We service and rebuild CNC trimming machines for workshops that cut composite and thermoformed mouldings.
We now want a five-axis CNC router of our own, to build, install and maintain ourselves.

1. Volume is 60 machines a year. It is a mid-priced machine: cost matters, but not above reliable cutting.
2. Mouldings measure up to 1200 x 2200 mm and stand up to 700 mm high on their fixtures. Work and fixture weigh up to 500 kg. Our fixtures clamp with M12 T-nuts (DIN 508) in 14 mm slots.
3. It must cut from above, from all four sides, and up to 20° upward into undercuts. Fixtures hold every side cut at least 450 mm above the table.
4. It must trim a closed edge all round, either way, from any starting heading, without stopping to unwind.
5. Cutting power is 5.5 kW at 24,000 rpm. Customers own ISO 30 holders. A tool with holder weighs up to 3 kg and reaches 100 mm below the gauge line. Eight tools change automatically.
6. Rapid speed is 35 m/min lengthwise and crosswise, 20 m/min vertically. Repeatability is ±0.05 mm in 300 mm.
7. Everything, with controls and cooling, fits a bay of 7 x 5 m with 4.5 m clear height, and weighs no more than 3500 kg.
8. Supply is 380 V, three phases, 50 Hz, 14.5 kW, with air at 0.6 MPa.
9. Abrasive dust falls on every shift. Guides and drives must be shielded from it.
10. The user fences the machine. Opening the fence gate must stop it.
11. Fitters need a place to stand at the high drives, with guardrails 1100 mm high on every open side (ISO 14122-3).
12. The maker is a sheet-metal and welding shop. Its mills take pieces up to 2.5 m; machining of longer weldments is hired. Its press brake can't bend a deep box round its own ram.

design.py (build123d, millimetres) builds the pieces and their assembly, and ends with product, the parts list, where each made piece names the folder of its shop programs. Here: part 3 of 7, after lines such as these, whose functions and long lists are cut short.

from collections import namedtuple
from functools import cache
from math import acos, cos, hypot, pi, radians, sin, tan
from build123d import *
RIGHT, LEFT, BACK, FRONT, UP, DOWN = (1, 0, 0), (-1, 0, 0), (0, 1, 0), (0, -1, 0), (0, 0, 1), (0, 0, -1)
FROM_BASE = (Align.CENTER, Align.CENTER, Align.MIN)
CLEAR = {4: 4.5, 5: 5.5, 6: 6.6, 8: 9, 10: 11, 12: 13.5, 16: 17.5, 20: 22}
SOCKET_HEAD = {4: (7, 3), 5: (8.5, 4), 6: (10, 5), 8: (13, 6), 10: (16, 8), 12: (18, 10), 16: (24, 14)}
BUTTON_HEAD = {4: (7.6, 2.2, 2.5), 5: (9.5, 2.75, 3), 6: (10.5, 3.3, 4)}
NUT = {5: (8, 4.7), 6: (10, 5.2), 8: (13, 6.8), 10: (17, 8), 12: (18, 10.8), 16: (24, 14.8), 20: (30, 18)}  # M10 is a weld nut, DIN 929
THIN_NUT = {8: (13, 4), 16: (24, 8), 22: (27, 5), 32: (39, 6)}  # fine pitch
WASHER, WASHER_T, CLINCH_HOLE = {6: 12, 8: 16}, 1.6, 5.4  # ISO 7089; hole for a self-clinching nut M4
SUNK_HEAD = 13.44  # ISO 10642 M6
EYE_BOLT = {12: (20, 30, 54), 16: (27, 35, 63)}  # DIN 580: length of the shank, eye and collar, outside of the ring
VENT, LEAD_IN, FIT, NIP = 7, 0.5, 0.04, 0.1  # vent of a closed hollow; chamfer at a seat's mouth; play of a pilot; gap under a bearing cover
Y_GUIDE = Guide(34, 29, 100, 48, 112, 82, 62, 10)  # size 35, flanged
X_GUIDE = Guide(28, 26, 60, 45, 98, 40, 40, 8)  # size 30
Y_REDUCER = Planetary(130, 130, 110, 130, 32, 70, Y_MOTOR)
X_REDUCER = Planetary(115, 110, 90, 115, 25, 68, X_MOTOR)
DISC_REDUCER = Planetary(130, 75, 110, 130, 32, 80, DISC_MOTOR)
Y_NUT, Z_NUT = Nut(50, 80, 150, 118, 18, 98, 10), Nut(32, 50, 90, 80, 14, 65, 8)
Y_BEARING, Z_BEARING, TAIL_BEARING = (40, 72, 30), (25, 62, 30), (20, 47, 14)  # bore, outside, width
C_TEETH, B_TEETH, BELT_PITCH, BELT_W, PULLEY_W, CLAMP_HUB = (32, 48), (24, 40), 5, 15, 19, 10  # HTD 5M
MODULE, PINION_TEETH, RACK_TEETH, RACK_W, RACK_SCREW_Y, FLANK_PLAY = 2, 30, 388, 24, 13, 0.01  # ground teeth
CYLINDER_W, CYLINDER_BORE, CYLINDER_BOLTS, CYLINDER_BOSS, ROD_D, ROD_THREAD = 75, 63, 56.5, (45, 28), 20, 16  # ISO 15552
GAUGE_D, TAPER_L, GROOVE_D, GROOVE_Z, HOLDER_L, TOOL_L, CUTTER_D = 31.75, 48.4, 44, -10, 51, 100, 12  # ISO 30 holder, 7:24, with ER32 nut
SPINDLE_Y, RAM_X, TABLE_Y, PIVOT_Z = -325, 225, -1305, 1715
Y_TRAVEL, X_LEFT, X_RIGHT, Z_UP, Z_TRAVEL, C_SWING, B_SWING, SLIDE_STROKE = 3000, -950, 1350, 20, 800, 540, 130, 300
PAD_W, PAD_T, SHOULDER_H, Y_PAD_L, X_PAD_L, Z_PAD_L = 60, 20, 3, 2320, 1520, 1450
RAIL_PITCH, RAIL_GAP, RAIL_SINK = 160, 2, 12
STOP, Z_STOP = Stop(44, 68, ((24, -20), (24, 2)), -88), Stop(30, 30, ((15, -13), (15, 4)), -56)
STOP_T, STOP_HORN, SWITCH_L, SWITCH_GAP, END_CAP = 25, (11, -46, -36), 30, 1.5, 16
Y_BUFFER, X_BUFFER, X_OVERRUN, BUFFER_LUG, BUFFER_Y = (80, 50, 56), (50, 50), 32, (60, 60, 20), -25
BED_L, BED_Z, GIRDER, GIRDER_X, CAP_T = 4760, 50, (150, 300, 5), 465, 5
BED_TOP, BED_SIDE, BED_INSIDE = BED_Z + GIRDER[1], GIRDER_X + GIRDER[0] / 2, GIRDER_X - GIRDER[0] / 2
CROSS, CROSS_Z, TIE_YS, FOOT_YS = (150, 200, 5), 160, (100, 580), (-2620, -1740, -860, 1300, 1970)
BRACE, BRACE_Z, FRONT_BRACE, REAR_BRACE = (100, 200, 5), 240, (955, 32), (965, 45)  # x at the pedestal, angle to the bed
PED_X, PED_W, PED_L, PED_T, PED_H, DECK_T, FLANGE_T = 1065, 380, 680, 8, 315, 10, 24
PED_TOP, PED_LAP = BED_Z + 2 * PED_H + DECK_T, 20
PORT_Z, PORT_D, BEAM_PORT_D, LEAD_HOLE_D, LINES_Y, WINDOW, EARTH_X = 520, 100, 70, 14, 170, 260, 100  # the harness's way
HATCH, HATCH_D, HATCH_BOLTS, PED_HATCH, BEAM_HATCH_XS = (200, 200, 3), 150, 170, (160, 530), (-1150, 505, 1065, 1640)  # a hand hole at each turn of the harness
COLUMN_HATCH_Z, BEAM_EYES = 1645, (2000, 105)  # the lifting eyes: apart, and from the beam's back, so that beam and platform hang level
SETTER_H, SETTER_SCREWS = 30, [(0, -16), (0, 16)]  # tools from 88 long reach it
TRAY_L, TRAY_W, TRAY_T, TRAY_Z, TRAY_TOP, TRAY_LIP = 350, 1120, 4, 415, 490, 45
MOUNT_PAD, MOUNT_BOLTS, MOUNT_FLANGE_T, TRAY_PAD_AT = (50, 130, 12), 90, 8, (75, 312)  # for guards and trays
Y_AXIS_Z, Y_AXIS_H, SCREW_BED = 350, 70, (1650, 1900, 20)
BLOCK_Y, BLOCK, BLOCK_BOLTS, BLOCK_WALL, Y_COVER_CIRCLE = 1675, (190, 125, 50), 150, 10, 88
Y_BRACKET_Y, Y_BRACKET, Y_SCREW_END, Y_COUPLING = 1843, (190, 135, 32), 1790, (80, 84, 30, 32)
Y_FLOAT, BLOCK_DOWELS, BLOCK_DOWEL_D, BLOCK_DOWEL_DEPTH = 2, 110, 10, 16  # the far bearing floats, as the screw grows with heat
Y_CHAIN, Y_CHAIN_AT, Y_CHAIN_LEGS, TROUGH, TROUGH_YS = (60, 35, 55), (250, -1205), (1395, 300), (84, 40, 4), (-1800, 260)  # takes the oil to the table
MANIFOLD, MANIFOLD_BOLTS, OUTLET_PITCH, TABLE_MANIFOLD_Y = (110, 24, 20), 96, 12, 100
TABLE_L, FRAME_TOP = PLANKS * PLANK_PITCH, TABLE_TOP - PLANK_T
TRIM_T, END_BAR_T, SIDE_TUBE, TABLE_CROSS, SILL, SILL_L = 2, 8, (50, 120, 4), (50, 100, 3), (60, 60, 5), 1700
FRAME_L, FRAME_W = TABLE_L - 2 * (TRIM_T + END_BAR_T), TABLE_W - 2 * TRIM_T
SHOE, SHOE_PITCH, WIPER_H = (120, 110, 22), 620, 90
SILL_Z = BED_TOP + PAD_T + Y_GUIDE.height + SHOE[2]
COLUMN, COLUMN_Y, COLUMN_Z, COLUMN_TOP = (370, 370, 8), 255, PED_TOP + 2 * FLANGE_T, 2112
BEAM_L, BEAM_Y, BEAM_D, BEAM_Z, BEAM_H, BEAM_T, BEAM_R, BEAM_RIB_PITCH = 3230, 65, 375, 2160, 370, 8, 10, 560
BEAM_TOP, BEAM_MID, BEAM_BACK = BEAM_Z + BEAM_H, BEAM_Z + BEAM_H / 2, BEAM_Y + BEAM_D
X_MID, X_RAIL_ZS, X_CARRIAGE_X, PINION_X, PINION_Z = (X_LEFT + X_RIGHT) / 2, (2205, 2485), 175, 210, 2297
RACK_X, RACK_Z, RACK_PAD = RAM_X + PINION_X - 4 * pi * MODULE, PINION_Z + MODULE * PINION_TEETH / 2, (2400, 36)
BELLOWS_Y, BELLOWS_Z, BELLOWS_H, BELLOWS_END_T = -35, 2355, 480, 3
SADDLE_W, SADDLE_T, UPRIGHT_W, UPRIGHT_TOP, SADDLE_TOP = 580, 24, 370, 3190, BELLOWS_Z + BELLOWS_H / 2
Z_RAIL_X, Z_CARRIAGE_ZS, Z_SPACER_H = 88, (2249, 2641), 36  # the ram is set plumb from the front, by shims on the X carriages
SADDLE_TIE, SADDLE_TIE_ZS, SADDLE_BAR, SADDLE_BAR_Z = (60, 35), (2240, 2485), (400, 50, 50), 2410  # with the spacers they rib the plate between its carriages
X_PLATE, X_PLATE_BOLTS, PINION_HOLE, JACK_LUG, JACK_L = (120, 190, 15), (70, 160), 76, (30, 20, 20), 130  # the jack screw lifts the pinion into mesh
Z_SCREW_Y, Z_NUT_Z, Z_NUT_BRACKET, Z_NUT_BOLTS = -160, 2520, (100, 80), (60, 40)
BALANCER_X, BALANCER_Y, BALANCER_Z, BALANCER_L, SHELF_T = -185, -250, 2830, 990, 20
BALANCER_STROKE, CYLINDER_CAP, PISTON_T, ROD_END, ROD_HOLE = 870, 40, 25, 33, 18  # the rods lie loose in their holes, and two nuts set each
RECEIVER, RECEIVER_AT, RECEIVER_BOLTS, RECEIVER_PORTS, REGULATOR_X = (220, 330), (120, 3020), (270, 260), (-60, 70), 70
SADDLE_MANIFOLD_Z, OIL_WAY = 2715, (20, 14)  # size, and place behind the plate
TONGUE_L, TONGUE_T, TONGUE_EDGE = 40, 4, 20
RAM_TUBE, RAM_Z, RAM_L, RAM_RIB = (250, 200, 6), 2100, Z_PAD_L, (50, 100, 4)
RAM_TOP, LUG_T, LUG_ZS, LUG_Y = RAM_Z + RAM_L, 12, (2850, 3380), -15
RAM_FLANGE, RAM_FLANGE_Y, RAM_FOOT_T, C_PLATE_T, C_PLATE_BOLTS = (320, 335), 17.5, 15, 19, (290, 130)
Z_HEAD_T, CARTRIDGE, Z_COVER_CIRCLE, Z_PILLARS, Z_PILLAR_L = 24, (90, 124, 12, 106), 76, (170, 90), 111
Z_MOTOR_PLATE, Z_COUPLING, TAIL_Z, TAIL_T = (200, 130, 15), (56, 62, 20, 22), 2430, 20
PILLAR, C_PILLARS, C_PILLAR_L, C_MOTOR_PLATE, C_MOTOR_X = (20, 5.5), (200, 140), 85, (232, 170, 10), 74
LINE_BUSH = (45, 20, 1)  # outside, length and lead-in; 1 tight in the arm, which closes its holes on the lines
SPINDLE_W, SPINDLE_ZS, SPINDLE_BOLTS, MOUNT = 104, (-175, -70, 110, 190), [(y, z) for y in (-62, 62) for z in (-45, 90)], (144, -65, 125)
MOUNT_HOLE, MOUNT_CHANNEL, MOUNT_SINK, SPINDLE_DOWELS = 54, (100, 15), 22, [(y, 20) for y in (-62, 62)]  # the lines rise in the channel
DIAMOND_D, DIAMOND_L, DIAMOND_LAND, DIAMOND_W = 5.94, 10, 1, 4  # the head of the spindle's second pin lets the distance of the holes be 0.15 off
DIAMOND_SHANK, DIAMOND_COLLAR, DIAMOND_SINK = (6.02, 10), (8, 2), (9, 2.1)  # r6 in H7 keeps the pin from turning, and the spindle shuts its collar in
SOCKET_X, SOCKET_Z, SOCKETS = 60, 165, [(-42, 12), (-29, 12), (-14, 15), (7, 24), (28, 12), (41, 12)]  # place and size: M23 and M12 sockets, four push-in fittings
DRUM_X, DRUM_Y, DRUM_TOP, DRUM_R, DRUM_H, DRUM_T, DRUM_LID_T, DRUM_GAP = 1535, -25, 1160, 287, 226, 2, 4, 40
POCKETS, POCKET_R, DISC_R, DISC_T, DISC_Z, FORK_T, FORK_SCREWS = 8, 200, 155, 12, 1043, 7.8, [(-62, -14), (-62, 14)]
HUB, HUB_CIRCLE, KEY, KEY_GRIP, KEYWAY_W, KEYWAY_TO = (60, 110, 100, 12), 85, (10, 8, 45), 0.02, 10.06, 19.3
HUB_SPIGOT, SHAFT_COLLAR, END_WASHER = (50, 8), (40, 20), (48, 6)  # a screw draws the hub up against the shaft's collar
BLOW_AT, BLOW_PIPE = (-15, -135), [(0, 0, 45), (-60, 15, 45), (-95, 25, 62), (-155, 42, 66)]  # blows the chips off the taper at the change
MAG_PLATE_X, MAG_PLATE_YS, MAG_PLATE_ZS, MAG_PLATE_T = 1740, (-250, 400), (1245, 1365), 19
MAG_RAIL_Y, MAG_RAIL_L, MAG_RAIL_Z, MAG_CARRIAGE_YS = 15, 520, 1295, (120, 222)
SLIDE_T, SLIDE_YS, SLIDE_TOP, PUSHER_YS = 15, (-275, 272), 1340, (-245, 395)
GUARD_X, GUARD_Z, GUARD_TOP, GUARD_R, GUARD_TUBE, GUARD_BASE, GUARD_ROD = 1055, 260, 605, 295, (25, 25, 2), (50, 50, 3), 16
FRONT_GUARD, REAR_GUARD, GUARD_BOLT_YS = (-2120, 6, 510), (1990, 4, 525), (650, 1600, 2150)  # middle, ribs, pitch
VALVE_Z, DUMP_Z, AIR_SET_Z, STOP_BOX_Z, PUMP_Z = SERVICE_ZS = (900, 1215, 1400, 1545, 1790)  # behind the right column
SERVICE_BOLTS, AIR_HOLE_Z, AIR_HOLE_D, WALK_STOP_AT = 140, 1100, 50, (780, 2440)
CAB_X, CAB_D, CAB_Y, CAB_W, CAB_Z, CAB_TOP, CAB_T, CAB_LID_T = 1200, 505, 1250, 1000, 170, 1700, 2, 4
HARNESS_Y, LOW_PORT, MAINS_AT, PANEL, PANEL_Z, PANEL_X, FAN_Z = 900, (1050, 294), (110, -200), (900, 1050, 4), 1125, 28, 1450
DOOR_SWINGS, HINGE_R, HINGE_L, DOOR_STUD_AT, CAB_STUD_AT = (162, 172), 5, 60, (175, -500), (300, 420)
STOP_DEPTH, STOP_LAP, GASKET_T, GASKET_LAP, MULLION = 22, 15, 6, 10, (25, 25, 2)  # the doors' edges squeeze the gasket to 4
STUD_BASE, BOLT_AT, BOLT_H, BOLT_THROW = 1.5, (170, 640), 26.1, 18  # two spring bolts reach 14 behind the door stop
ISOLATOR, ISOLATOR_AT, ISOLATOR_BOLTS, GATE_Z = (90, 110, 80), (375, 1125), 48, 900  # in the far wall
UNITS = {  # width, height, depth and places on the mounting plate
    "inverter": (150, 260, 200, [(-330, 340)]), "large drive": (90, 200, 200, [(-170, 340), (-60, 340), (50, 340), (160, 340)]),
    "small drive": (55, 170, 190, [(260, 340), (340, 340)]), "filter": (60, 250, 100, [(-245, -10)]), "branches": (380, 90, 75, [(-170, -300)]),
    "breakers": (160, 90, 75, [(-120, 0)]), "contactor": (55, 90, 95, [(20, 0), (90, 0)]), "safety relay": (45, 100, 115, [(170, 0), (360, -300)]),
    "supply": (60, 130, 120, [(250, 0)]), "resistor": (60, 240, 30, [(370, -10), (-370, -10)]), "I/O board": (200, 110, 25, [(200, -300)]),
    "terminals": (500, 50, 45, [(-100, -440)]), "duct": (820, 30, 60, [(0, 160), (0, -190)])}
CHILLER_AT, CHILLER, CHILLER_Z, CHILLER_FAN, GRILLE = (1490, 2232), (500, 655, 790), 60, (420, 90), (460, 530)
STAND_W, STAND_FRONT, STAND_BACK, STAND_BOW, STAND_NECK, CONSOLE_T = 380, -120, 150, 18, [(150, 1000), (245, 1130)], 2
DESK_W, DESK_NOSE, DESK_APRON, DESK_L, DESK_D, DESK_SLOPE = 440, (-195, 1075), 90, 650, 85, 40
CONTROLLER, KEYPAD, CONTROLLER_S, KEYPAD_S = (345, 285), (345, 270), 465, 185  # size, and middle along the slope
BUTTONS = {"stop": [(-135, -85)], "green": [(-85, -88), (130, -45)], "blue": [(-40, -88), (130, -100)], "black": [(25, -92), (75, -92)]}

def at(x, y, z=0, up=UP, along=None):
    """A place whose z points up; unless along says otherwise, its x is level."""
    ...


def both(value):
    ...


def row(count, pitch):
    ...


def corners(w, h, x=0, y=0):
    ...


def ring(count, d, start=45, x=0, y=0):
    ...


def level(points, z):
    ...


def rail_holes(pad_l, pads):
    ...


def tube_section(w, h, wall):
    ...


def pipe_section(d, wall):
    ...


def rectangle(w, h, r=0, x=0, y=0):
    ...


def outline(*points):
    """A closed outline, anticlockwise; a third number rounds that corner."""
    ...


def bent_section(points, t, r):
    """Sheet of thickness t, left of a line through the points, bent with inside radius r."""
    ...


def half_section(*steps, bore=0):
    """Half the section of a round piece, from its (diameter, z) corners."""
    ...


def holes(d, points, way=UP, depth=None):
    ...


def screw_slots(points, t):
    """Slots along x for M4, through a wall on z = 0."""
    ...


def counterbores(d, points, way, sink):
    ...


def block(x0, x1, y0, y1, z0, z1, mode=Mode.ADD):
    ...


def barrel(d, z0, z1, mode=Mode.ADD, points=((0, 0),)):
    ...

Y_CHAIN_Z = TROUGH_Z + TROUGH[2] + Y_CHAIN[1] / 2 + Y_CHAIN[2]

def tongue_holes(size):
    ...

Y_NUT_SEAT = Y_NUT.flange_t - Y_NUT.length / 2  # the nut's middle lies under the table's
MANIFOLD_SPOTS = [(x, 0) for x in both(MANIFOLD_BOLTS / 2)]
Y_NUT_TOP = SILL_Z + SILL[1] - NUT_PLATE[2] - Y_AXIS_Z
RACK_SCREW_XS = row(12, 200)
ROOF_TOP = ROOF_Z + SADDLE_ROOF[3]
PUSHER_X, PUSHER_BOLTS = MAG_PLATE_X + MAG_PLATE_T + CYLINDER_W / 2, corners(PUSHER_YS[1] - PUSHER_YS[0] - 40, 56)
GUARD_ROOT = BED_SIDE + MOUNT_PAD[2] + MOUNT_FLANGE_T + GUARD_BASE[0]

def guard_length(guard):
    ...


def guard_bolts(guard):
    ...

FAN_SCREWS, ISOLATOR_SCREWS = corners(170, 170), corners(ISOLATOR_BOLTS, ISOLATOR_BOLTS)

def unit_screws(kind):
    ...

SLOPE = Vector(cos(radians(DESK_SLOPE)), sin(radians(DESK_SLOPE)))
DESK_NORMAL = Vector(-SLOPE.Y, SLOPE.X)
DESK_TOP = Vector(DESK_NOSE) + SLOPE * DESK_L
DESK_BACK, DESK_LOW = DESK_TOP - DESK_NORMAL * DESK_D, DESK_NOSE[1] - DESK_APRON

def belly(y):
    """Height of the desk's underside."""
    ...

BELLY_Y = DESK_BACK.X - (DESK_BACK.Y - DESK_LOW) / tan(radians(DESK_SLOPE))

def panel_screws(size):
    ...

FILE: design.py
@cache
def make_desk_side():
    with BuildPart() as part:
        extrude(outline((DESK_NOSE[0], DESK_LOW), (BELLY_Y, DESK_LOW), tuple(DESK_BACK)[:2], (DESK_TOP.X, DESK_TOP.Y, 20), (*DESK_NOSE, 20)), CONSOLE_T)
    return part.part


@cache
def make_desk_belly():
    end = DESK_BACK - SLOPE * CONSOLE_T
    with BuildPart() as part:
        extrude(bent_section([(DESK_NOSE[0] + CONSOLE_T, DESK_LOW), (BELLY_Y, DESK_LOW), (end.X, end.Y)], CONSOLE_T, 3), DESK_W / 2 - CONSOLE_T, both=True)
        holes(120, [(60, belly(60), 0)], tuple(DESK_NORMAL), 5)
    return part.part


# ---- Standard parts

def socket(key, top, depth):
    with BuildSketch(Plane.XY.offset(top)) as hexagon:
        RegularPolygon(key / 2, 6, major_radius=False)
    extrude(hexagon.sketch, -depth, mode=Mode.SUBTRACT)


@cache
def cap_screw(d, length):
    head, key = SOCKET_HEAD[d]
    with BuildPart() as part:
        barrel(d, -length, 0)
        barrel(head, 0, d)
        socket(key, d, 0.55 * d)
    return part.part


def hexagon_screw(d, length, head):
    with BuildPart() as part:
        barrel(d, -length, 0)
        with BuildSketch():
            RegularPolygon(NUT[d][0] / 2, 6, major_radius=False)
        extrude(amount=head)
    return part.part


@cache
def button_screw(d, length):
    head, h, key = BUTTON_HEAD[d]
    with BuildPart() as part:
        revolve(half_section((d, -length), (d, 0), (head, 0), (head, 0.15 * h), (0.85 * head, 0.5 * h), (0.45 * head, h)), Axis.Z)
        socket(key, h, 0.6 * h)
    return part.part


@cache
def sunk_screw(d, length):
    with BuildPart() as part:
        revolve(half_section((d, -length), (d, (d - SUNK_HEAD) / 2), (SUNK_HEAD, 0)), Axis.Z)
        socket(4, 0, 2.2)
    return part.part


@cache
def set_screw(d, length):
    with BuildPart() as part:
        barrel(d, -length, 0)
        socket(d / 2, 0, d / 2)
    return part.part


@cache
def nut(d, thin=False):
    key, h = (THIN_NUT if thin else NUT)[d]
    with BuildPart() as part:
        with BuildSketch():
            RegularPolygon(key / 2, 6, major_radius=False)
            Circle(d / 2, mode=Mode.SUBTRACT)
        extrude(amount=h)
    return part.part


@cache
def turned(*steps, bore=0):
    with BuildPart() as part:
        revolve(half_section(*steps, bore=bore), Axis.Z)
    return part.part


def washer(d):
    return turned((WASHER[d], 0), (WASHER[d], WASHER_T), bore=d + 0.4)


def clinch_nut():
    return turned((CLINCH_HOLE, -0.9), (CLINCH_HOLE, 0), (7.9, 0), (7.9, 2), bore=4)


def dowel(d, length):
    return turned((0.8 * d, 0), (d, 0.1 * d), (d, length - 0.1 * d), (0.8 * d, length))


@cache
def diamond_pin():
    """Its collar bears on z = 0. The head, below it, is relieved to two lands on y; x lies in line with the round dowel."""
    (shank, shank_l), (collar, collar_t), r, land = DIAMOND_SHANK, DIAMOND_COLLAR, DIAMOND_D / 2, DIAMOND_LAND / 2
    tip = -collar_t - DIAMOND_L
    flank = [(land, -r), (DIAMOND_W / 2, 0), (land, r), (collar / 2, r), (collar / 2, -r)]
    with BuildPart() as part:
        revolve(half_section((DIAMOND_D - 2 * LEAD_IN, tip), (DIAMOND_D, tip + LEAD_IN), (DIAMOND_D, -collar_t), (collar, -collar_t), (collar, 0),
                             (shank, 0), (shank, shank_l - LEAD_IN), (shank - 2 * LEAD_IN, shank_l)), Axis.Z)
        for side in both(1):
            extrude(Pos(0, 0, tip) * outline(*[(side * x, y) for x, y in flank]), DIAMOND_L, mode=Mode.SUBTRACT)
    return part.part


def levelling_foot(d, pad, height):
    return turned((pad, 0), (pad, 10), (2 * d, 22), (d, 22), (d, height))


def inner_ring(bore, outside, width):
    return turned((bore + 0.32 * (outside - bore), 0), (bore + 0.32 * (outside - bore), width), bore=bore)


def outer_ring(bore, outside, width):
    return turned((outside, 0), (outside, width), bore=bore + 0.32 * (outside - bore) + 0.6)


def lock_nut(d, outside, length):
    return turned((d + 9, 0), (d + 9, 2), (outside, 2), (outside, length), bore=d)


@cache
def coupling(outside, length, first, second):
    third = length * 0.38
    with BuildPart() as part:
        revolve(half_section((outside, 0), (outside, third), (outside - 12, third), (outside - 12, length - third), (outside, length - third), (outside, length)), Axis.Z)
        barrel(first, 0, length / 2, Mode.SUBTRACT)
        barrel(second, length / 2, length, Mode.SUBTRACT)
        for z0, z1 in ((0, third), (length - third, length)):
            block(0, outside, -0.75, 0.75, z0, z1, Mode.SUBTRACT)
    return part.part


def buffer():
    return turned((6, -8), (6, 0), (20, 0), (20, 15), (15, 19))


def x_buffer():
    d, length = X_BUFFER
    return turned((10, -15), (10, 0), (d, 0), (d, length - 10), (d - 10, length))


def y_buffer():
    d, length, bore = Y_BUFFER
    return turned((d, 0), (d, length - 10), (d - 8, length), bore=bore)


def proximity_switch():
    """It senses at z = 0."""
    return turned((8, -SWITCH_L), (8, 0))


# ---- Guides, screws and gearing

def rail_profile(guide, play=0):
    w, h = guide.rail_w / 2 + play, guide.rail_h + play
    half = [(w, 0), (w, 0.3 * h), (w - 4, 0.3 * h + 4), (w - 4, 0.7 * h - 4), (w, 0.7 * h), (w, h - 2), (w - 2, h)]
    return Plane.YZ * outline(*half, *[(-y, z) for y, z in half[::-1]])


@cache
def rail(guide, length, spots):
    with BuildPart() as part:
        extrude(rail_profile(guide), length / 2, both=True)
        with Locations(*[(x, 0, guide.rail_h) for x in spots]):
            CounterBoreHole(CLEAR[8] / 2, 7, RAIL_SINK, guide.rail_h)
    return part.part


def pad_rail(guide, pad_l, pads, stop):
    return rail(guide, pads * pad_l - 2 * (stop.inset + RAIL_GAP), tuple(rail_holes(pad_l, pads)))


def carriage_side(guide):
    return guide.rail_w / 2 + 15


@cache
def carriage(guide):
    with BuildPart() as part:
        for inset, half in ((0, carriage_side(guide) - 2), (END_CAP, carriage_side(guide))):
            block(inset - guide.length / 2, guide.length / 2 - inset, -half, half, 7, guide.height - 2)
        block(END_CAP - guide.length / 2, guide.length / 2 - END_CAP, -guide.width / 2, guide.width / 2, guide.height - 20, guide.height)
        extrude(rail_profile(guide, 0.05), guide.length, both=True, mode=Mode.SUBTRACT)
        holes(guide.screw, level(corners(guide.along, guide.across), guide.height), UP, guide.screw + 6)
    return part.part


Y_SEAT = BLOCK_Y + BLOCK_WALL
Y_THREAD = Y_SEAT + Y_BEARING[2]


def y_ball_screw():
    half = [(Y_NUT.screw, Y_SEAT), (Y_BEARING[0], Y_SEAT), (Y_BEARING[0], Y_THREAD + 28)]
    return turned(*[(d, -z - Y_FLOAT) for d, z in half[::-1]], *half, (Y_COUPLING[2], Y_THREAD + 28), (Y_COUPLING[2], Y_SCREW_END))


Z_HEAD_TOP = RAM_TOP + Z_HEAD_T
Z_THREAD = Z_HEAD_TOP + CARTRIDGE[2] + NIP
Z_SEAT, TAIL_SEAT = Z_THREAD - Z_BEARING[2], TAIL_Z + TAIL_T


def z_ball_screw():
    steps = [(TAIL_BEARING[0], TAIL_Z + 2), (TAIL_BEARING[0], TAIL_SEAT), (26, TAIL_SEAT), (26, TAIL_SEAT + 5), (Z_NUT.screw, TAIL_SEAT + 5), (Z_NUT.screw, Z_SEAT),
             (Z_BEARING[0], Z_SEAT), (Z_BEARING[0], Z_THREAD + 22), (Z_COUPLING[2], Z_THREAD + 22), (Z_COUPLING[2], Z_THREAD + 54)]
    return turned(*[(d, z - Z_SEAT) for d, z in steps])


@cache
def ball_nut(size):
    """Its flange stands on z = 0."""
    with BuildPart() as part:
        revolve(half_section((size.body - FIT, size.flange_t - size.length), (size.body - FIT, 0), (size.flange, 0), (size.flange, size.flange_t), bore=size.screw + 0.1), Axis.Z)
        holes(CLEAR[size.bolt], ring(6, size.circle, 0))
    return part.part


@cache
def rack():
    """Its pitch line is the x axis, with a gap at x = 0; the teeth point to -y."""
    pitch, flank = pi * MODULE, tan(radians(20))
    tip, root = pitch / 4 - MODULE * flank - FLANK_PLAY, pitch / 4 + 1.25 * MODULE * flank - FLANK_PLAY
    teeth = [(x + dx, y) for x in row(RACK_TEETH, pitch) for dx, y in ((-root, 1.25 * MODULE), (-tip, -MODULE), (tip, -MODULE), (root, 1.25 * MODULE))]
    with BuildPart() as part:
        extrude(outline(*teeth, (teeth[-1][0], RACK_W - MODULE), (teeth[0][0], RACK_W - MODULE)), RACK_W)
        counterbores(6, [(x, RACK_SCREW_Y, RACK_W) for x in RACK_SCREW_XS], UP, 7)
    return part.part


@cache
def pinion():
    """Involute teeth, one of them on the y axis."""
    r = MODULE * PINION_TEETH / 2
    base = r * cos(radians(20))
    involute = lambda radius: tan(acos(min(base / radius, 1))) - acos(min(base / radius, 1))
    flank = [(radius, pi / (2 * PINION_TEETH) - FLANK_PLAY / r + involute(r) - involute(radius)) for radius in (r - 1.25 * MODULE, base, r - 0.5 * MODULE, r, r + 0.5 * MODULE, r + MODULE)]
    tooth = [(radius, -angle) for radius, angle in flank] + flank[::-1]
    points = [(-radius * sin(angle + 2 * pi * k / PINION_TEETH), radius * cos(angle + 2 * pi * k / PINION_TEETH)) for k in range(PINION_TEETH) for radius, angle in tooth]
    with BuildPart() as part:
        extrude(outline(*points), RACK_W - 2)
        barrel(48, 0, RACK_W + 30)
        holes(X_REDUCER.shaft, [(0, 0)])
    return part.part


def pulley_d(teeth):
    return teeth * BELT_PITCH / pi - 1.14


@cache
def pulley(teeth, bore, flanged=False, hub=0):
    """A hub is slit, and cut half free of the teeth, so that its screw draws it shut."""
    with BuildPart() as part:
        barrel(pulley_d(teeth), 0, PULLEY_W)
        barrel(3.1, 1, PULLEY_W - 1, Mode.SUBTRACT, ring(teeth, pulley_d(teeth) - 1.2))
        for z in (0, PULLEY_W - 1) * flanged:
            barrel(pulley_d(teeth) + 5, z, z + 1)
        if hub:
            barrel(bore + 22, -hub, 0)
            block(0, bore, -bore, bore, -1, 0, Mode.SUBTRACT)
            block(0, bore, -0.75, 0.75, -hub, 0, Mode.SUBTRACT)
            holes(7.5, [(bore / 2 + 5, bore / 2, -0.55 * hub)], BACK, bore / 2 - 6)
        holes(bore, [(0, 0)])
    return part.part


@cache
def belt(teeth, x, y):
    """Round the large pulley at the origin and the small one at x, y; its teeth are left off"""
    small, large, span = pulley_d(teeth[0]) / 2, pulley_d(teeth[1]) / 2, hypot(x, y)
    way, lean = Vector(x, y) / span, acos((large - small) / span) * 180 / pi
    sides = [way.rotate(Axis.Z, angle) for angle in both(lean)]
    with BuildPart() as part:
        with BuildSketch():
            for extra, mode in ((2.2, Mode.ADD), (0, Mode.SUBTRACT)):
                near, far = [n * (large + extra) for n in sides], [Vector(x, y) + n * (small + extra) for n in sides]
                with BuildLine():
                    Line(near[0], far[0])
                    ThreePointArc(far[0], way * (span + small + extra), far[1])
                    Line(far[1], near[1])
                    ThreePointArc(near[1], way * -(large + extra), near[0])
                make_face(mode=mode)
        extrude(amount=BELT_W)
    return part.part


# ---- Motors and reducers; the flange face is z = 0 and the shaft points to +z

def socket_at(motor):
    """Mouth of the keyed socket for the hybrid cable."""
    return (motor.frame / 2 + 18, 0, 35 - motor.length)


@cache
def stator(motor):
    with BuildPart() as part:
        extrude(rectangle(motor.frame, motor.frame, 0.06 * motor.frame), -motor.flange)
        with BuildSketch():
            RegularPolygon(motor.frame / 2, 8, major_radius=False, rotation=22.5)
        extrude(amount=-motor.length)
        revolve(half_section((0.62 * motor.frame, -motor.length - motor.cap), (0.7 * motor.frame, 5 - motor.length - motor.cap), (0.72 * motor.frame, -motor.length)), Axis.Z)
        barrel(motor.pilot - FIT, 0, 3)
        with Locations(at(*socket_at(motor), RIGHT)):
            Cylinder(0.1 * motor.frame + 4, 20, align=(Align.CENTER, Align.CENTER, Align.MAX))
        holes(CLEAR[motor.screw], ring(4, motor.circle))
        barrel(motor.frame / 2 + 1, 19 - motor.length, -19, Mode.SUBTRACT)
        barrel(motor.shaft + 0.1, 5 - motor.length, 3, Mode.SUBTRACT)
    return part.part


def rotor(motor):
    return turned((motor.shaft, 6 - motor.length), (motor.shaft, 20 - motor.length), (motor.frame / 2, 20 - motor.length), (motor.frame / 2, -20), (motor.shaft, -20), (motor.shaft, motor.shaft_l))


def sun_end(unit):
    return unit.motor.shaft_l + 8 - unit.length


@cache
def reducer_case(unit, collar=0):
    with BuildPart() as part:
        extrude(rectangle(unit.frame, unit.frame, 8), -unit.length)
        barrel(unit.pilot - FIT, 0, 5)
        barrel(unit.motor.pilot, -unit.length, 4 - unit.length, Mode.SUBTRACT)
        barrel(48.1, -unit.length, sun_end(unit), Mode.SUBTRACT)
        barrel(0.7 * unit.frame + 1, sun_end(unit), -10, Mode.SUBTRACT)
        barrel(max(unit.shaft, collar) + 0.1, -10, 5, Mode.SUBTRACT)
        holes(8, ring(4, unit.circle), UP, 20)
        holes(unit.motor.screw, level(ring(4, unit.motor.circle), -unit.length), DOWN, 18)
    return part.part


@cache
def reducer_input(unit):
    with BuildPart() as part:
        barrel(48, 10 - unit.length, sun_end(unit))
        barrel(unit.motor.shaft, -unit.length, sun_end(unit) - 6, Mode.SUBTRACT)
    return part.part


KEY_Z = 30


@cache
def reducer_output(unit, keyed=False):
    with BuildPart() as part:
        revolve(half_section((0.7 * unit.frame, sun_end(unit) + 0.5), (0.7 * unit.frame, -10.5), (unit.shaft, -10.5), (unit.shaft, unit.shaft_l - 1), (unit.shaft - 2, unit.shaft_l)), Axis.Z)
        if keyed:
            barrel(SHAFT_COLLAR[0], -10.5, SHAFT_COLLAR[1])
            block(unit.shaft / 2 - 5, unit.shaft, *both((KEY[0] - KEY_GRIP) / 2), KEY_Z, KEY_Z + KEY[2], Mode.SUBTRACT)
            holes(12, [(0, 0, unit.shaft_l)], UP, 30)
    return part.part


@cache
def wave_case(unit):
    """A hollow reducer's output face is z = 0; its input points to +z."""
    d = unit.body - FIT
    with BuildPart() as part:
        revolve(half_section((d, 4), (d, unit.flange_z0), (unit.flange, unit.flange_z0), (unit.flange, unit.flange_z1), (d, unit.flange_z1), (d, unit.case_l), bore=unit.shaft + 0.1), Axis.Z)
        barrel(unit.output + 0.1, 0, unit.case_l - 14, Mode.SUBTRACT)
        holes(CLEAR[6], ring(8, unit.flange_circle, 22.5))
    return part.part


@cache
def wave_output(unit):
    with BuildPart() as part:
        barrel(unit.output - FIT, 0, unit.case_l - 15)
        barrel(unit.output - 8, 24, unit.case_l, Mode.SUBTRACT)
        barrel(unit.bore + 14, 0, 3, Mode.SUBTRACT)
        holes(unit.bore - 2, [(0, 0)])
        holes(unit.screw, ring(8, unit.circle, 22.5), UP, 18)
    return part.part


def wave_input(unit):
    cam = (unit.case_l - 32, unit.case_l - 16)
    return turned((unit.shaft, 25), (unit.shaft, cam[0]), (unit.output - 9, cam[0]), (unit.output - 9, cam[1]), (unit.shaft, cam[1]), (unit.shaft, unit.length), bore=unit.bore)


@cache
def cylinder_body(length, stroke, side_bolts=False):
    """The rod leaves at z = 0, toward -z."""
    with BuildPart() as part:
        extrude(rectangle(CYLINDER_W - 5, CYLINDER_W - 5, 10), length)
        for z in (0, length - 70):
            extrude(Pos(0, 0, z) * rectangle(CYLINDER_W, CYLINDER_W, 4), 70)
        if side_bolts:
            holes(CLEAR[6], [(0, y, length / 2 + z) for z, y in PUSHER_BOLTS], RIGHT)
        else:
            barrel(CYLINDER_BOSS[0], -CYLINDER_BOSS[1], 0)
            holes(8, corners(CYLINDER_BOLTS, CYLINDER_BOLTS), DOWN, 18)
        barrel(CYLINDER_BORE, length - CYLINDER_CAP - PISTON_T - stroke, length - CYLINDER_CAP, Mode.SUBTRACT)
        barrel(ROD_D + 0.1, -CYLINDER_BOSS[1], length - CYLINDER_CAP, Mode.SUBTRACT)
    return part.part


@cache
def receiver():
    """It lies along x on two feet, with one port toward the saddle's window and one below."""
    (d, length), (across, along), middle = RECEIVER, RECEIVER_BOLTS, RECEIVER_AT[0]
    with BuildPart() as part:
        with Locations(at(0, 0, middle, RIGHT)):
            Cylinder(d / 2, length)
        fillet(part.edges().filter_by(GeomType.CIRCLE), 45)
        for x in both(across / 2):
            block(x - 15, x + 15, -along / 2 - 15, along / 2 + 15, 0, 6)
            block(x - 15, x + 15, -50, 50, 0, 45)
        barrel(26, 2, 20, points=[(-RECEIVER_PORTS[0], 0)])
        with Locations(at(-RECEIVER_PORTS[1], -d / 2, middle, FRONT)):
            Cylinder(10, 16)
        holes(CLEAR[8], corners(across, along))
    return part.part


@cache
def manifold():
    with BuildPart() as part:
        extrude(rectangle(*MANIFOLD[:2], 3), MANIFOLD[2])
        holes(CLEAR[5], MANIFOLD_SPOTS)
    return part.part


@cache
def blow_pipe():
    with BuildPart() as part:
        revolve(half_section((8, -11), (8, 0), (26, 0), (26, 54), (20, 58)), Axis.Z)
        with BuildLine() as path:
            FilletPolyline(*BLOW_PIPE, radius=30)
        sweep(Plane(path.line @ 0, z_dir=path.line % 0) * pipe_section(10, 2), path.line)
    return part.part


def cylinder_rod(out, length, extended=0):
    piston = length - CYLINDER_CAP - PISTON_T - extended
    steps = [(ROD_THREAD, -out), (ROD_THREAD, ROD_END - out), (ROD_D, ROD_END - out), (ROD_D, piston)]
    return turned(*steps, (CYLINDER_BORE - 0.1, piston), (CYLINDER_BORE - 0.1, piston + PISTON_T))


# ---- Spindle and tools; the pivot, or the holder's gauge line, is z = 0

def spindle_room():
    nose, low, high, _ = SPINDLE_ZS
    barrel(46.1, nose, high - 5, Mode.SUBTRACT)
    barrel(61, low + 14, high - 24, Mode.SUBTRACT)

@cache
def spindle_body():
    _, low, high, _ = SPINDLE_ZS
    with BuildPart() as part:
        extrude(Pos(0, 0, low) * rectangle(SPINDLE_W, SPINDLE_W, 8), high - low)
        block(SPINDLE_W / 2 - 12, SPINDLE_W / 2, -72, 72, low + 8, high)
        holes(CLEAR[8], [(0, y, z) for y, z in SPINDLE_BOLTS], RIGHT)
        holes(6, [(SPINDLE_W / 2, y, z) for y, z in SPINDLE_DOWELS], RIGHT, 12)
        spindle_room()
    return part.part


@cache
def spindle_cylinder():
    with BuildPart() as part:
        extrude(Pos(0, 0, SPINDLE_ZS[2]) * rectangle(SPINDLE_W - 8, SPINDLE_W - 8, 10), SPINDLE_ZS[3] - SPINDLE_ZS[2])
        chamfer(part.edges().group_by(Axis.Z)[-1], 4)
        block(SPINDLE_W / 2 - 14, SOCKET_X + 14, 4 - SPINDLE_W / 2, SPINDLE_W / 2 - 4, SOCKET_Z, SPINDLE_ZS[3] - 4)
        for y, d in SOCKETS:
            barrel(d, SOCKET_Z - 12, SOCKET_Z, points=[(SOCKET_X + 0.5, y)])
    return part.part


def spindle_nose():
    nose, low, _, _ = SPINDLE_ZS
    return turned((58, nose + 2), (64, nose + 6), (64, low - 62), (72, low - 56), (72, low - 10), (84, low - 10), (84, low), bore=46.1)


TAPER_TOP = GAUGE_D - TAPER_L * 7 / 24


@cache
def spindle_shaft():
    nose, low, high, _ = SPINDLE_ZS
    with BuildPart() as part:
        revolve(half_section((46, nose), (46, low + 15), (60, low + 15), (60, high - 25), (46, high - 25), (46, high - 6)), Axis.Z)
        revolve(half_section((GAUGE_D, nose), (TAPER_TOP, nose + TAPER_L), (13, nose + TAPER_L), (13, nose + TAPER_L + 26)), Axis.Z, mode=Mode.SUBTRACT)
    return part.part


@cache
def holder():
    groove = [(50, GROOVE_Z - 4), (GROOVE_D, GROOVE_Z - 4), (GROOVE_D, GROOVE_Z + 4), (50, GROOVE_Z + 4)]
    stud = [(9, TAPER_L), (9, TAPER_L + 16), (13, TAPER_L + 19), (13, TAPER_L + 22), (9, TAPER_L + 24)]
    with BuildPart() as part:
        revolve(half_section((36, -HOLDER_L), (50, 8 - HOLDER_L), (50, -28), (34, -28), (34, -18), (50, -18), *groove, (50, -2), (GAUGE_D, -2), (GAUGE_D, 0), (TAPER_TOP, TAPER_L), *stud), Axis.Z)
        barrel(CUTTER_D, -HOLDER_L, -16, Mode.SUBTRACT)
    return part.part


@cache
def cutter():
    with BuildPart() as part:
        barrel(CUTTER_D, -TOOL_L, -16)
        fillet(part.edges().group_by(Axis.Z)[0], 3)
        barrel(7, -TOOL_L, 34 - TOOL_L, Mode.SUBTRACT, ring(2, CUTTER_D))
    return part.part


@cache
def fork():
    """The holder's axis is z; the throat opens toward +x."""
    with BuildPart() as part:
        half = [(-76, -24), (-40, -24), (-12, -27), (8, -27), (20, -28)]
        extrude(outline(*half, *[(x, -y) for x, y in half[::-1]]), FORK_T)
        holes(GROOVE_D, [(0, 0)])
        extrude(outline((0, -21.4), (8, -21.4), (20, -25), (20, 25), (8, 21.4), (0, 21.4)), FORK_T, mode=Mode.SUBTRACT)
        block(-48, 0, -4, 4, 0, FORK_T, Mode.SUBTRACT)
        holes(CLEAR[6], FORK_SCREWS)
    return part.part


# ---- Bellows and cable carriers

RIDER_FOLDS, X_RAIL_TOP = 12, X_RAIL_ZS[0] + X_GUIDE.rail_w / 2 + 0.5 - BELLOWS_Z
Y_RIDERS = tuple((x - 30, x + 30, BED_TOP + PAD_T + Y_GUIDE.rail_h + 0.5 - TRAY_Z - 5) for x in both(GIRDER_X))
X_RIDERS = ((X_RAIL_TOP, X_RAIL_TOP + 30, PAD_T),)


def hoop(w, h, inset, band):
    """A U that is open toward -y."""
    x, y = w / 2 - inset, h - inset
    return Wire.make_polygon([(-x, 0), (band - x, 0), (band - x, y - band), (x - band, y - band), (x - band, 0), (x, 0), (x, y), (-x, y)])


@cache
def bellows(w, h, length, folds, depth, riders):
    """Coated fabric, folded along z between two end frames; of the stiffeners in its folds only the tongues that ride on the rails are drawn"""
    step = (length - 3) / (2 * folds)
    with BuildPart() as part:
        add(Solid.make_loft([Pos(0, 0, 1.5 + k * step) * hoop(w, h, depth * (k % 2), 3) for k in range(2 * folds + 1)], ruled=True))
        for z in (0, length - 1.5):
            extrude(Face(Pos(0, 0, z) * hoop(w, h, 0, 30)), 1.5, dir=UP)
        for fold in range(RIDER_FOLDS, folds - RIDER_FOLDS // 2, RIDER_FOLDS):
            for x0, x1, y in riders:
                block(x0, x1, y, h - 2.5, 1 + 2 * fold * step, 2 + 2 * fold * step)
    return part.part


@cache
def carrier(size, legs, tongues):
    """A closed cable carrier, bent round the origin with its legs along +x."""
    w, h, r = size
    with BuildPart() as part:
        with BuildLine() as path:
            Line((legs[0], -r), (0, -r))
            ThreePointArc((0, -r), (-r, 0), (0, r))
            Line((0, r), (legs[1], r))
        sweep(at(legs[0], -r, 0, RIGHT) * tube_section(h, w, 1.5), path.line)
        for leg, middle, side in zip(legs, both(r), tongues):
            face = middle + side * h / 2
            block(leg - 5, leg + TONGUE_L, face, face - side * TONGUE_T, 8 - w / 2, w / 2 - 8)
            holes(CLEAR[5], [(leg + TONGUE_L / 2, face, z) for z in tongue_holes(size)], BACK, TONGUE_T + 1)
    return part.part


# ---- Switchgear, service units, chiller and controls

@cache
def panel_unit(kind):
    w, h, d, spots = UNITS[kind]
    ears = [(x - spots[0][0], y - spots[0][1]) for x, y in unit_screws(kind)[:2]]
    with BuildPart() as part:
        block(-w / 2, w / 2, -h / 2, h / 2, 0, d - 12)
        block(-w / 2, w / 2, -h / 4, h / 4, d - 12, d)
        for y in both(0.38 * h):  # terminals
            block(4 - w / 2, w / 2 - 4, y - 0.06 * h, y + 0.06 * h, d - 12, d - 5)
        if d > 150:  # heat sink
            for x in row(int(w / 12), 11):
                block(x - 3, x + 3, -h / 2, h / 2, 6, 50, Mode.SUBTRACT)
        if kind == "inverter":  # two fans over the heat sink
            for x in both(w / 2 - 28):
                block(x - 28, x + 28, h / 2, h / 2 + 25, 0, 56)
                holes(50, [(x, h / 2 + 25, 28)], BACK, 25)
        for x, y in ears:
            block(x - 9, x + 9, y - 9, y + 9, 0, 3)
        if kind == "duct":  # sold with a slotted base
            screw_slots(ears, 3)
        else:
            holes(CLEAR[4], ears)
    return part.part


@cache
def isolator():
    """It lies behind the wall, whose outside is z = 0."""
    w, h, d = ISOLATOR
    with BuildPart() as part:
        block(-w / 2, w / 2, -h / 2, h / 2, -CAB_T - d, -CAB_T)
        holes(4, level(ISOLATOR_SCREWS, -CAB_T), UP, 12)
        holes(10.1, [(0, 0, -CAB_T)], UP, 32)
    return part.part


@cache
def isolator_plate():
    with BuildPart() as part:
        extrude(rectangle(66, 66, 5), 4)
        holes(CLEAR[4], ISOLATOR_SCREWS)
        holes(10.1, [(0, 0)])
    return part.part


@cache
def isolator_knob():
    """A padlock through its grip holds it at off."""
    with BuildPart() as part:
        revolve(half_section((10, -30), (10, -1.8), (16, -1.8), (16, -0.1), (10, -0.1), (10, 4.1), (52, 4.1), (52, 9)), Axis.Z)
        extrude(Pos(0, 0, 9) * rectangle(16, 80, 6), 26)
        holes(8, [(0, 24, 22)], RIGHT)
    return part.part


@cache
def service_unit(h, d, bowl):
    with BuildPart() as part:
        block(-80, 80, -15, 15, 0, 4)
        block(-55, 55, -h / 2, h / 2, 0, d)
        if bowl:
            with Locations(at(0, -h / 2, d / 2, FRONT)):
                Cylinder(d / 2 - 4, bowl, align=FROM_BASE)
        holes(CLEAR[6], [(x, 0) for x in both(SERVICE_BOLTS / 2)])
    return part.part


@cache
def stop_box():
    with BuildPart() as part:
        add(service_unit(70, 60, 0))
        holes(22, [(0, 0, 60)], UP, 40)
    return part.part


@cache
def tool_setter():
    with BuildPart() as part:
        revolve(half_section((20, 0), (20, SETTER_H - 10), (12, SETTER_H - 8), (12, SETTER_H)), Axis.Z)
        extrude(rectangle(20, 42, 5), 5)
        holes(CLEAR[4], SETTER_SCREWS)
    return part.part


@cache
def filter_unit(deep):
    with BuildPart() as part:
        extrude(rectangle(190, 190, 8), 5)
        extrude(rectangle(156, 156, 6), 18)
        if deep:
            barrel(148, -deep, 0)
        for y in row(8, 18):
            block(-68, 68, y - 5, y + 5, 8, 18, Mode.SUBTRACT)
        holes(CLEAR[4], FAN_SCREWS)
    return part.part


@cache
def hinge_leaf(on_door):
    """The pin lies along y; the frame's leaf points to +x and has the two outer knuckles."""
    half = HINGE_L / 2
    with BuildPart() as part:
        for y0, y1 in [(0.1 - half / 2, half / 2 - 0.1)] if on_door else [(-half, -half / 2), (half / 2, half)]:
            block(0, -16 if on_door else 16, y0, y1, 0, 2)
            with Locations(at(0, y0, HINGE_R, BACK)):
                Cylinder(HINGE_R, y1 - y0, align=FROM_BASE)
        if not on_door:
            block(HINGE_R + 1, 16, -half, half, 0, 2)
        holes(5.1, [(0, 0, HINGE_R)], BACK)
    return part.part


def hinge_pin():
    return turned((4, -HINGE_L / 2), (5, 1 - HINGE_L / 2), (5, HINGE_L / 2), (8, HINGE_L / 2), (8, HINGE_L / 2 + 3))


CAM_DEPTH = STOP_DEPTH + CAB_T + MULLION[0] + 0.1


@cache
def door_handle():
    with BuildPart() as part:
        barrel(22, -CAM_DEPTH, 0)
        extrude(rectangle(28, 140, 8), 12)
    return part.part


def door_cam():
    """Its bevelled edges ride up behind the mullion, and draw the door into its gasket."""
    with BuildPart() as part:
        extrude(rectangle(100, 25, 8), 6)
        chamfer(part.edges().group_by(Axis.Z)[-1], 3.5)
    return part.part


@cache
def eye_bolt(d):
    shank, eye, outside = EYE_BOLT[d]
    with BuildPart() as part:
        barrel(d, -shank, 0)
        barrel(eye, 0, 8)
        with Locations(at(0, 0, outside / 2 + 1, FRONT)):
            Torus((outside + eye) / 4, (outside - eye) / 4)
    return part.part


def earth_stud():
    return turned((14, -STUD_BASE), (14, 0), (6, 0), (6, 10))


@cache
def bolt_case():
    with BuildPart() as part:
        block(-10, 10, -BOLT_H, 6.5, 0, 60)
        holes(8.2, [(0, 0)])
    return part.part


def spring_bolt():
    return turned((12, -12), (12, 0), (8, 0), (8, 85), (6, 87))


def lock_washer():
    return turned((11, 0), (11, 1), bore=6.4)


LUG_MOUTH = (0, -22, 4)


@cache
def ring_lug():
    with BuildPart() as part:
        barrel(12, 0, 1)
        block(-3, 3, LUG_MOUTH[1], 0, 0, 1)
        with Locations(at(*LUG_MOUTH, BACK)):
            Cylinder(3.8, 10, align=FROM_BASE)
        holes(6.4, [(0, 0)])
    return part.part


def snap_cap(d, wall):
    """Its bead springs out behind the wall."""
    return turned((d + 4, -2), (d + 6, 0), (d, 0), (d, wall), (d + 1.2, wall + 0.6), (d - 1, wall + 4), (d - 4, wall + 4), (d - 4, 0))


def grommet(d, t, bore=0):
    """Its lip springs out behind the wall."""
    return turned((d - 1, -t - 3), (d + 2, -t - 1), (d + 2, -t), (d, -t), (d, 0), (d + 6, 0), (d + 3, 3), bore=bore)


def entry_seal(place):
    """A split rubber insert, with a hole that grips each cable which passes the place."""
    with BuildPart() as part:
        add(grommet(PORT_D, CAB_T))
        for d, point in crossings(place, PORT_D / 2):
            holes(d, [point])
    return part.part


def line_bush(place):
    """A split rubber insert with a hole for each of the head's lines; it is closed round them and pushed up against the C sleeve."""
    size, length, lead = LINE_BUSH
    with BuildPart() as part:
        barrel(size, 0, length)
        chamfer(part.edges().group_by(Axis.Z)[-1], lead)
        for d, point in crossings(place, size / 2):
            holes(d, [point])
    return part.part


@cache
def chiller_case():
    w, length, h = CHILLER
    with BuildPart() as part:
        extrude(rectangle(w, length, 18), h)
        fillet(part.edges().group_by(Axis.Z)[-1], 12)
        block(w / 2 - 12, w / 2 - 2, -GRILLE[0] / 2 - 5, GRILLE[0] / 2 + 5, 100, GRILLE[1] + 110, Mode.SUBTRACT)
        holes(26, [(w / 2, y, h - 55) for y in both(length / 2 - 55)], RIGHT, 4)
        barrel(CHILLER_FAN[0] - 30, h - 30, h, Mode.SUBTRACT)
        diamond = extrude(outline((-16, 0), (0, -20), (16, 0), (0, 20)), -2, mode=Mode.PRIVATE)
        with Locations(*[at(w / 2, y, 105 + GRILLE[1] / 2 + z, RIGHT) for k, z in enumerate(row(20, 26)) for y in row(12 - k % 2, 38)]):
            add(diamond, mode=Mode.SUBTRACT)
    return part.part


@cache
def chiller_fan():
    d, h = CHILLER_FAN
    with BuildPart() as part:
        extrude(pipe_section(d, 6), h)
        for ring_d in range(140, d, 44):
            extrude(Pos(0, 0, h - 5) * pipe_section(ring_d, 6), 5)
        barrel(110, -30, h)
        with Locations((0, 0, h - 8)):
            with PolarLocations(0, 4):
                Box(d - 6, 8, 8)
        with Locations((0, 0, 35)):
            with PolarLocations(115, 5):
                Box(140, 90, 3, rotation=(25, 0, 0))
    return part.part


@cache
def castor(h, stem):
    """Braked; it stands on z = 0."""
    with BuildPart() as part:
        with Locations(at(0, 0, 0.4 * h, RIGHT)):
            Cylinder(0.4 * h, 22)
        block(-16, 16, -16, 16, 0.35 * h, h)
        if stem:
            barrel(10, h, h + stem)
    return part.part


@cache
def controller():
    w, h = CONTROLLER
    with BuildPart() as part:
        extrude(rectangle(w, h, 5), 6)
        extrude(rectangle(w - 34, h - 34, 5), -55)
        block(-140, 115, -90, 105, 4, 6, Mode.SUBTRACT)
        with Locations(*[(x, -112, 6) for x in row(9, 30)], *[(140, y, 6) for y in row(7, 30)]):
            Box(20, 16, 2, align=FROM_BASE)
        holes(CLEAR[4], panel_screws(CONTROLLER))
    return part.part


@cache
def keypad():
    w, h = KEYPAD
    with BuildPart() as part:
        extrude(rectangle(w, h, 5), 6)
        block(19 - w / 2, w / 2 - 19, -25, h / 2 - 19, -25, 0)
        with Locations(*[(x, 45 + y, 6) for x in row(12, 25) for y in row(5, 26)]):
            Box(19, 19, 2, align=FROM_BASE)
        holes(22, [p for spots in BUTTONS.values() for p in spots])
        holes(CLEAR[4], panel_screws(KEYPAD))
    return part.part


def push_button(d, h):
    return turned((22, -35), (22, 0), (30, 0), (30, h - 8), (d, h - 7), (d, h - 3), (d - 8, h))


# ---- Places

def tops(frame, points, z=0):
    return [frame * Pos(x, y, z) for x, y in points]


def unders(frame, points, z=0):
    return [frame * at(x, y, z, DOWN) for x, y in points]


def rod_nuts(cylinder, out, t):
    return [cylinder * Pos(0, 0, ROD_TIP - out + t), cylinder * at(0, 0, ROD_TIP - out, DOWN)]


def turned_round(x, y):
    return [Pos(x, y), Pos(x, y) * Rot(0, 0, 180)]


def pads(guides, length, count):
    return [g * Pos(x, 0, -PAD_T) for g in guides for x in row(count, length)]


def rail_screws(guides, guide, spots):
    return [g * Pos(x, 0, guide.rail_h - RAIL_SINK) for g in guides for x in spots]


def stops(guide, length, stop):
    return [guide * Pos(s * (length / 2 - stop.inset), 0, STOP_T / 2) * Rot(0, 90 - 90 * s, 0) * Pos(0, 0, -STOP_T / 2) for s in both(1)]


def switches(blocks, guide, stop):
    return [b * at(stop.switch, -carriage_side(guide) - SWITCH_GAP, STOP_T / 2, BACK) for b in blocks]


def switch_nuts(blocks, stop):
    return [b * at(stop.switch, STOP_HORN[1], STOP_T / 2, FRONT) for b in blocks]


def stop_screws(blocks, stop):
    return [p for b, turned_over in zip(blocks, (True, False) * 2) for p in (unders(b, stop.screws) if turned_over else tops(b, stop.screws, STOP_T))]


def motor_screws(frame, motor):
    return unders(frame, ring(4, motor.circle), -motor.flange)


def braces(x, angle, y, way):
    s, c = sin(radians(angle)), cos(radians(angle))
    return [at(side * x, y, BRACE_Z, (-side * s, way * c, 0), (side * c, way * s, 0)) for side in both(1)]


def guard_pads(guard):
    return [at(side * BED_SIDE, y, GUARD_Z, (side, 0, 0)) for side in both(1) for y in guard_bolts(guard)]


def guard_ribs(guard):
    return [Pos(side * GUARD_ROOT, guard[0] + y, GUARD_Z) * Rot(0, 0, 90 - 90 * side) for side in both(1) for y in row(*guard[1:])]


def along_guard(guard, x, z):
    return [at(s, guard[0] - guard_length(guard) / 2, z, BACK) for s in both(x)]


def units(kind):
    return [at(CAB_X + PANEL_X, CAB_Y + u, PANEL_Z + v, RIGHT) for u, v in UNITS[kind][3]]


BED_ENDS, TABLE_ENDS, TABLE = turned_round(0, SPINDLE_Y), turned_round(0, TABLE_Y), Pos(0, TABLE_Y)
PEDESTALS = [Pos(x, PED_L / 2) for x in both(PED_X)]
UPPER_Z = PED_TOP - PED_H
CAPS = [Pos(-PED_X, COLUMN_Y) * Rot(0, 0, 180), Pos(PED_X, COLUMN_Y)]
FEET = [Pos(s * BED_SIDE, y) * Rot(0, 0, 90 - 90 * s) for s in both(1) for y in FOOT_YS] + [p * Rot(0, 0, a) * Pos(PED_L / 2, 0) for p in PEDESTALS for a in both(90)]
GUARD_PADS = guard_pads(FRONT_GUARD) + guard_pads(REAR_GUARD)
TRAY_PADS = [end * at(s * BED_SIDE, BED_L / 2 - TRAY_PAD_AT[0], TRAY_PAD_AT[1], (s, 0, 0), UP) for end in BED_ENDS for s in both(1)]
Y_GUIDES = [at(x, SPINDLE_Y, BED_TOP + PAD_T, UP, BACK) for x in both(GIRDER_X)]
X_GUIDES = [at(X_MID, BEAM_Y - PAD_T, z, FRONT, LEFT) for z in X_RAIL_ZS]
Z_GUIDES = [at(RAM_X + x, SPINDLE_Y + RAM_TUBE[1] / 2 + RAM_RIB[1] + PAD_T, RAM_Z + RAM_L / 2, BACK, UP) for x in both(Z_RAIL_X)]
MAG_GUIDE = at(MAG_PLATE_X, MAG_RAIL_Y, MAG_RAIL_Z, LEFT)
Y_STOPS, X_STOPS, Z_STOPS = stops(Y_GUIDES[0], 2 * Y_PAD_L, STOP), stops(X_GUIDES[1], 2 * X_PAD_L, STOP), stops(Z_GUIDES[1], Z_PAD_L, Z_STOP)
X_BUFFER_X = (X_RIGHT - X_LEFT + SADDLE_BAR[0]) / 2 + X_OVERRUN + X_BUFFER[1]
X_BUFFERS = [at(X_MID + s * X_BUFFER_X, BEAM_Y - BUFFER_LUG[0] / 2, SADDLE_BAR_Z, (-s, 0, 0)) for s in both(1)]
SCREW_ENDS = [end * at(0, 0, Y_AXIS_Z, BACK) for end in BED_ENDS]
Y_BEARINGS = [end * Pos(0, 0, Y_SEAT + shift) for end, shift in zip(SCREW_ENDS, (0, Y_FLOAT))]
Y_COVERS = [end * Pos(0, 0, BLOCK_Y + BLOCK[2] + gap) for end, gap in zip(SCREW_ENDS, (NIP, 0))]
SCREW_BEDS = [end * Pos(0, 0, Y_AXIS_Z - Y_AXIS_H - SCREW_BED[2]) for end in BED_ENDS]
Y_GEAR = SCREW_ENDS[0] * at(0, 0, Y_BRACKET_Y + Y_BRACKET[2], DOWN)
X_PLATE_AT, X_GEAR = at(RAM_X + PINION_X, -SADDLE_T, PINION_Z, FRONT), at(RAM_X + PINION_X, -SADDLE_T - X_PLATE[2], PINION_Z, BACK, UP)
JACK = Pos(RAM_X + PINION_X, -SADDLE_T, BELLOWS_Z - BELLOWS_H / 2)
DISC_GEAR = at(DRUM_X, DRUM_Y, DRUM_TOP + SLIDE_T, DOWN)
Y_SERVO, X_SERVO, DISC_SERVO = Y_GEAR * Pos(0, 0, -Y_REDUCER.length), X_GEAR * Pos(0, 0, -X_REDUCER.length), DISC_GEAR * Pos(0, 0, -DISC_REDUCER.length)
Y_NUT_AT, RACK_AT = at(0, TABLE_Y + Y_NUT_SEAT, Y_AXIS_Z, FRONT), at(RACK_X, BEAM_Y - PAD_T, RACK_Z, FRONT)
TABLE_MID, TRAY_Y, WIPER_Y = FRAME_TOP - SIDE_TUBE[1] / 2, BED_L / 2 + TRAY_L, SILL_L / 2 + TRAY_T
END_TRIMS = [end * at(0, FRAME_L / 2 + END_BAR_T, TABLE_MID, BACK) for end in TABLE_ENDS]
SIDE_TRIMS = [end * at(FRAME_W / 2, 0, TABLE_MID, RIGHT) for end in TABLE_ENDS]
SHOES = [TABLE * Pos(x, y, SILL_Z - SHOE[2]) for x in both(GIRDER_X) for y in row(3, SHOE_PITCH)]
Y_CHAIN_PLACE, TABLE_MANIFOLD = at(*Y_CHAIN_AT, Y_CHAIN_Z, RIGHT), TABLE * at(0, TABLE_MANIFOLD_Y, Y_AXIS_Z + Y_NUT_TOP, DOWN)
Y_CHAIN_EYES = [[Y_CHAIN_PLACE * at(leg + TONGUE_L / 2, y - Y_CHAIN[1] / 2 + TONGUE_T, z, BACK) for z in tongue_holes(Y_CHAIN)] for leg, y in zip(Y_CHAIN_LEGS, both(Y_CHAIN[2]))]
HATCHES = [at(PED_X - PED_W / 2, *PED_HATCH, LEFT), at(PED_X + COLUMN[0] / 2, COLUMN_Y, COLUMN_HATCH_Z, RIGHT), *[at(x, BEAM_BACK, BEAM_MID, BACK) for x in BEAM_HATCH_XS]]
BEAM_EYE_PLACES = [Pos(RAM_X + x, BEAM_BACK - BEAM_EYES[1], BEAM_TOP) for x in both(BEAM_EYES[0] / 2)]
SERVICE = {z: at(PED_X, BEAM_BACK, z, BACK) for z in SERVICE_ZS}
STOP_BOXES, SERVICE_SPOTS = [SERVICE[STOP_BOX_Z], at(WALK_STOP_AT[0], BEAM_BACK, WALK_STOP_AT[1], BACK)], [(x, 0) for x in both(SERVICE_BOLTS / 2)]
BELLOWS_ENDS = [Pos(RAM_X, BEAM_Y, BELLOWS_Z) * Rot(0, a, 0) * Pos(BEAM_L / 2, 0) for a in (0, 180)]
X_BELLOWS_L = BEAM_L / 2 - BELLOWS_END_T - SADDLE_W / 2
SADDLE, BALANCER = at(RAM_X, 0, BELLOWS_Z, FRONT), Pos(RAM_X + BALANCER_X, BALANCER_Y, BALANCER_Z)
SADDLE_MANIFOLD, RECEIVER_PLACE = (at(RAM_X, 0, z, BACK) for z in (SADDLE_MANIFOLD_Z, RECEIVER_AT[1]))
REGULATOR = Pos(RAM_X + REGULATOR_X, RECEIVER_AT[0], ROOF_TOP)
RAM, Z_AXIS, HEAD = Pos(RAM_X, SPINDLE_Y), Pos(RAM_X, Z_SCREW_Y), Pos(RAM_X, SPINDLE_Y, PIVOT_Z)
C_PLATE_Z, Z_PLATE_Z = RAM_Z - RAM_FOOT_T - C_PLATE_T, Z_HEAD_TOP + Z_PILLAR_L
C_MOTOR_Z = RAM_Z - RAM_FOOT_T + C_PILLAR_L + C_MOTOR_PLATE[2]
Z_SERVO, C_SERVO = Z_AXIS * at(0, 0, Z_PLATE_Z + Z_MOTOR_PLATE[2], DOWN, FRONT), RAM * at(C_MOTOR_X, 0, C_MOTOR_Z, DOWN, BACK)
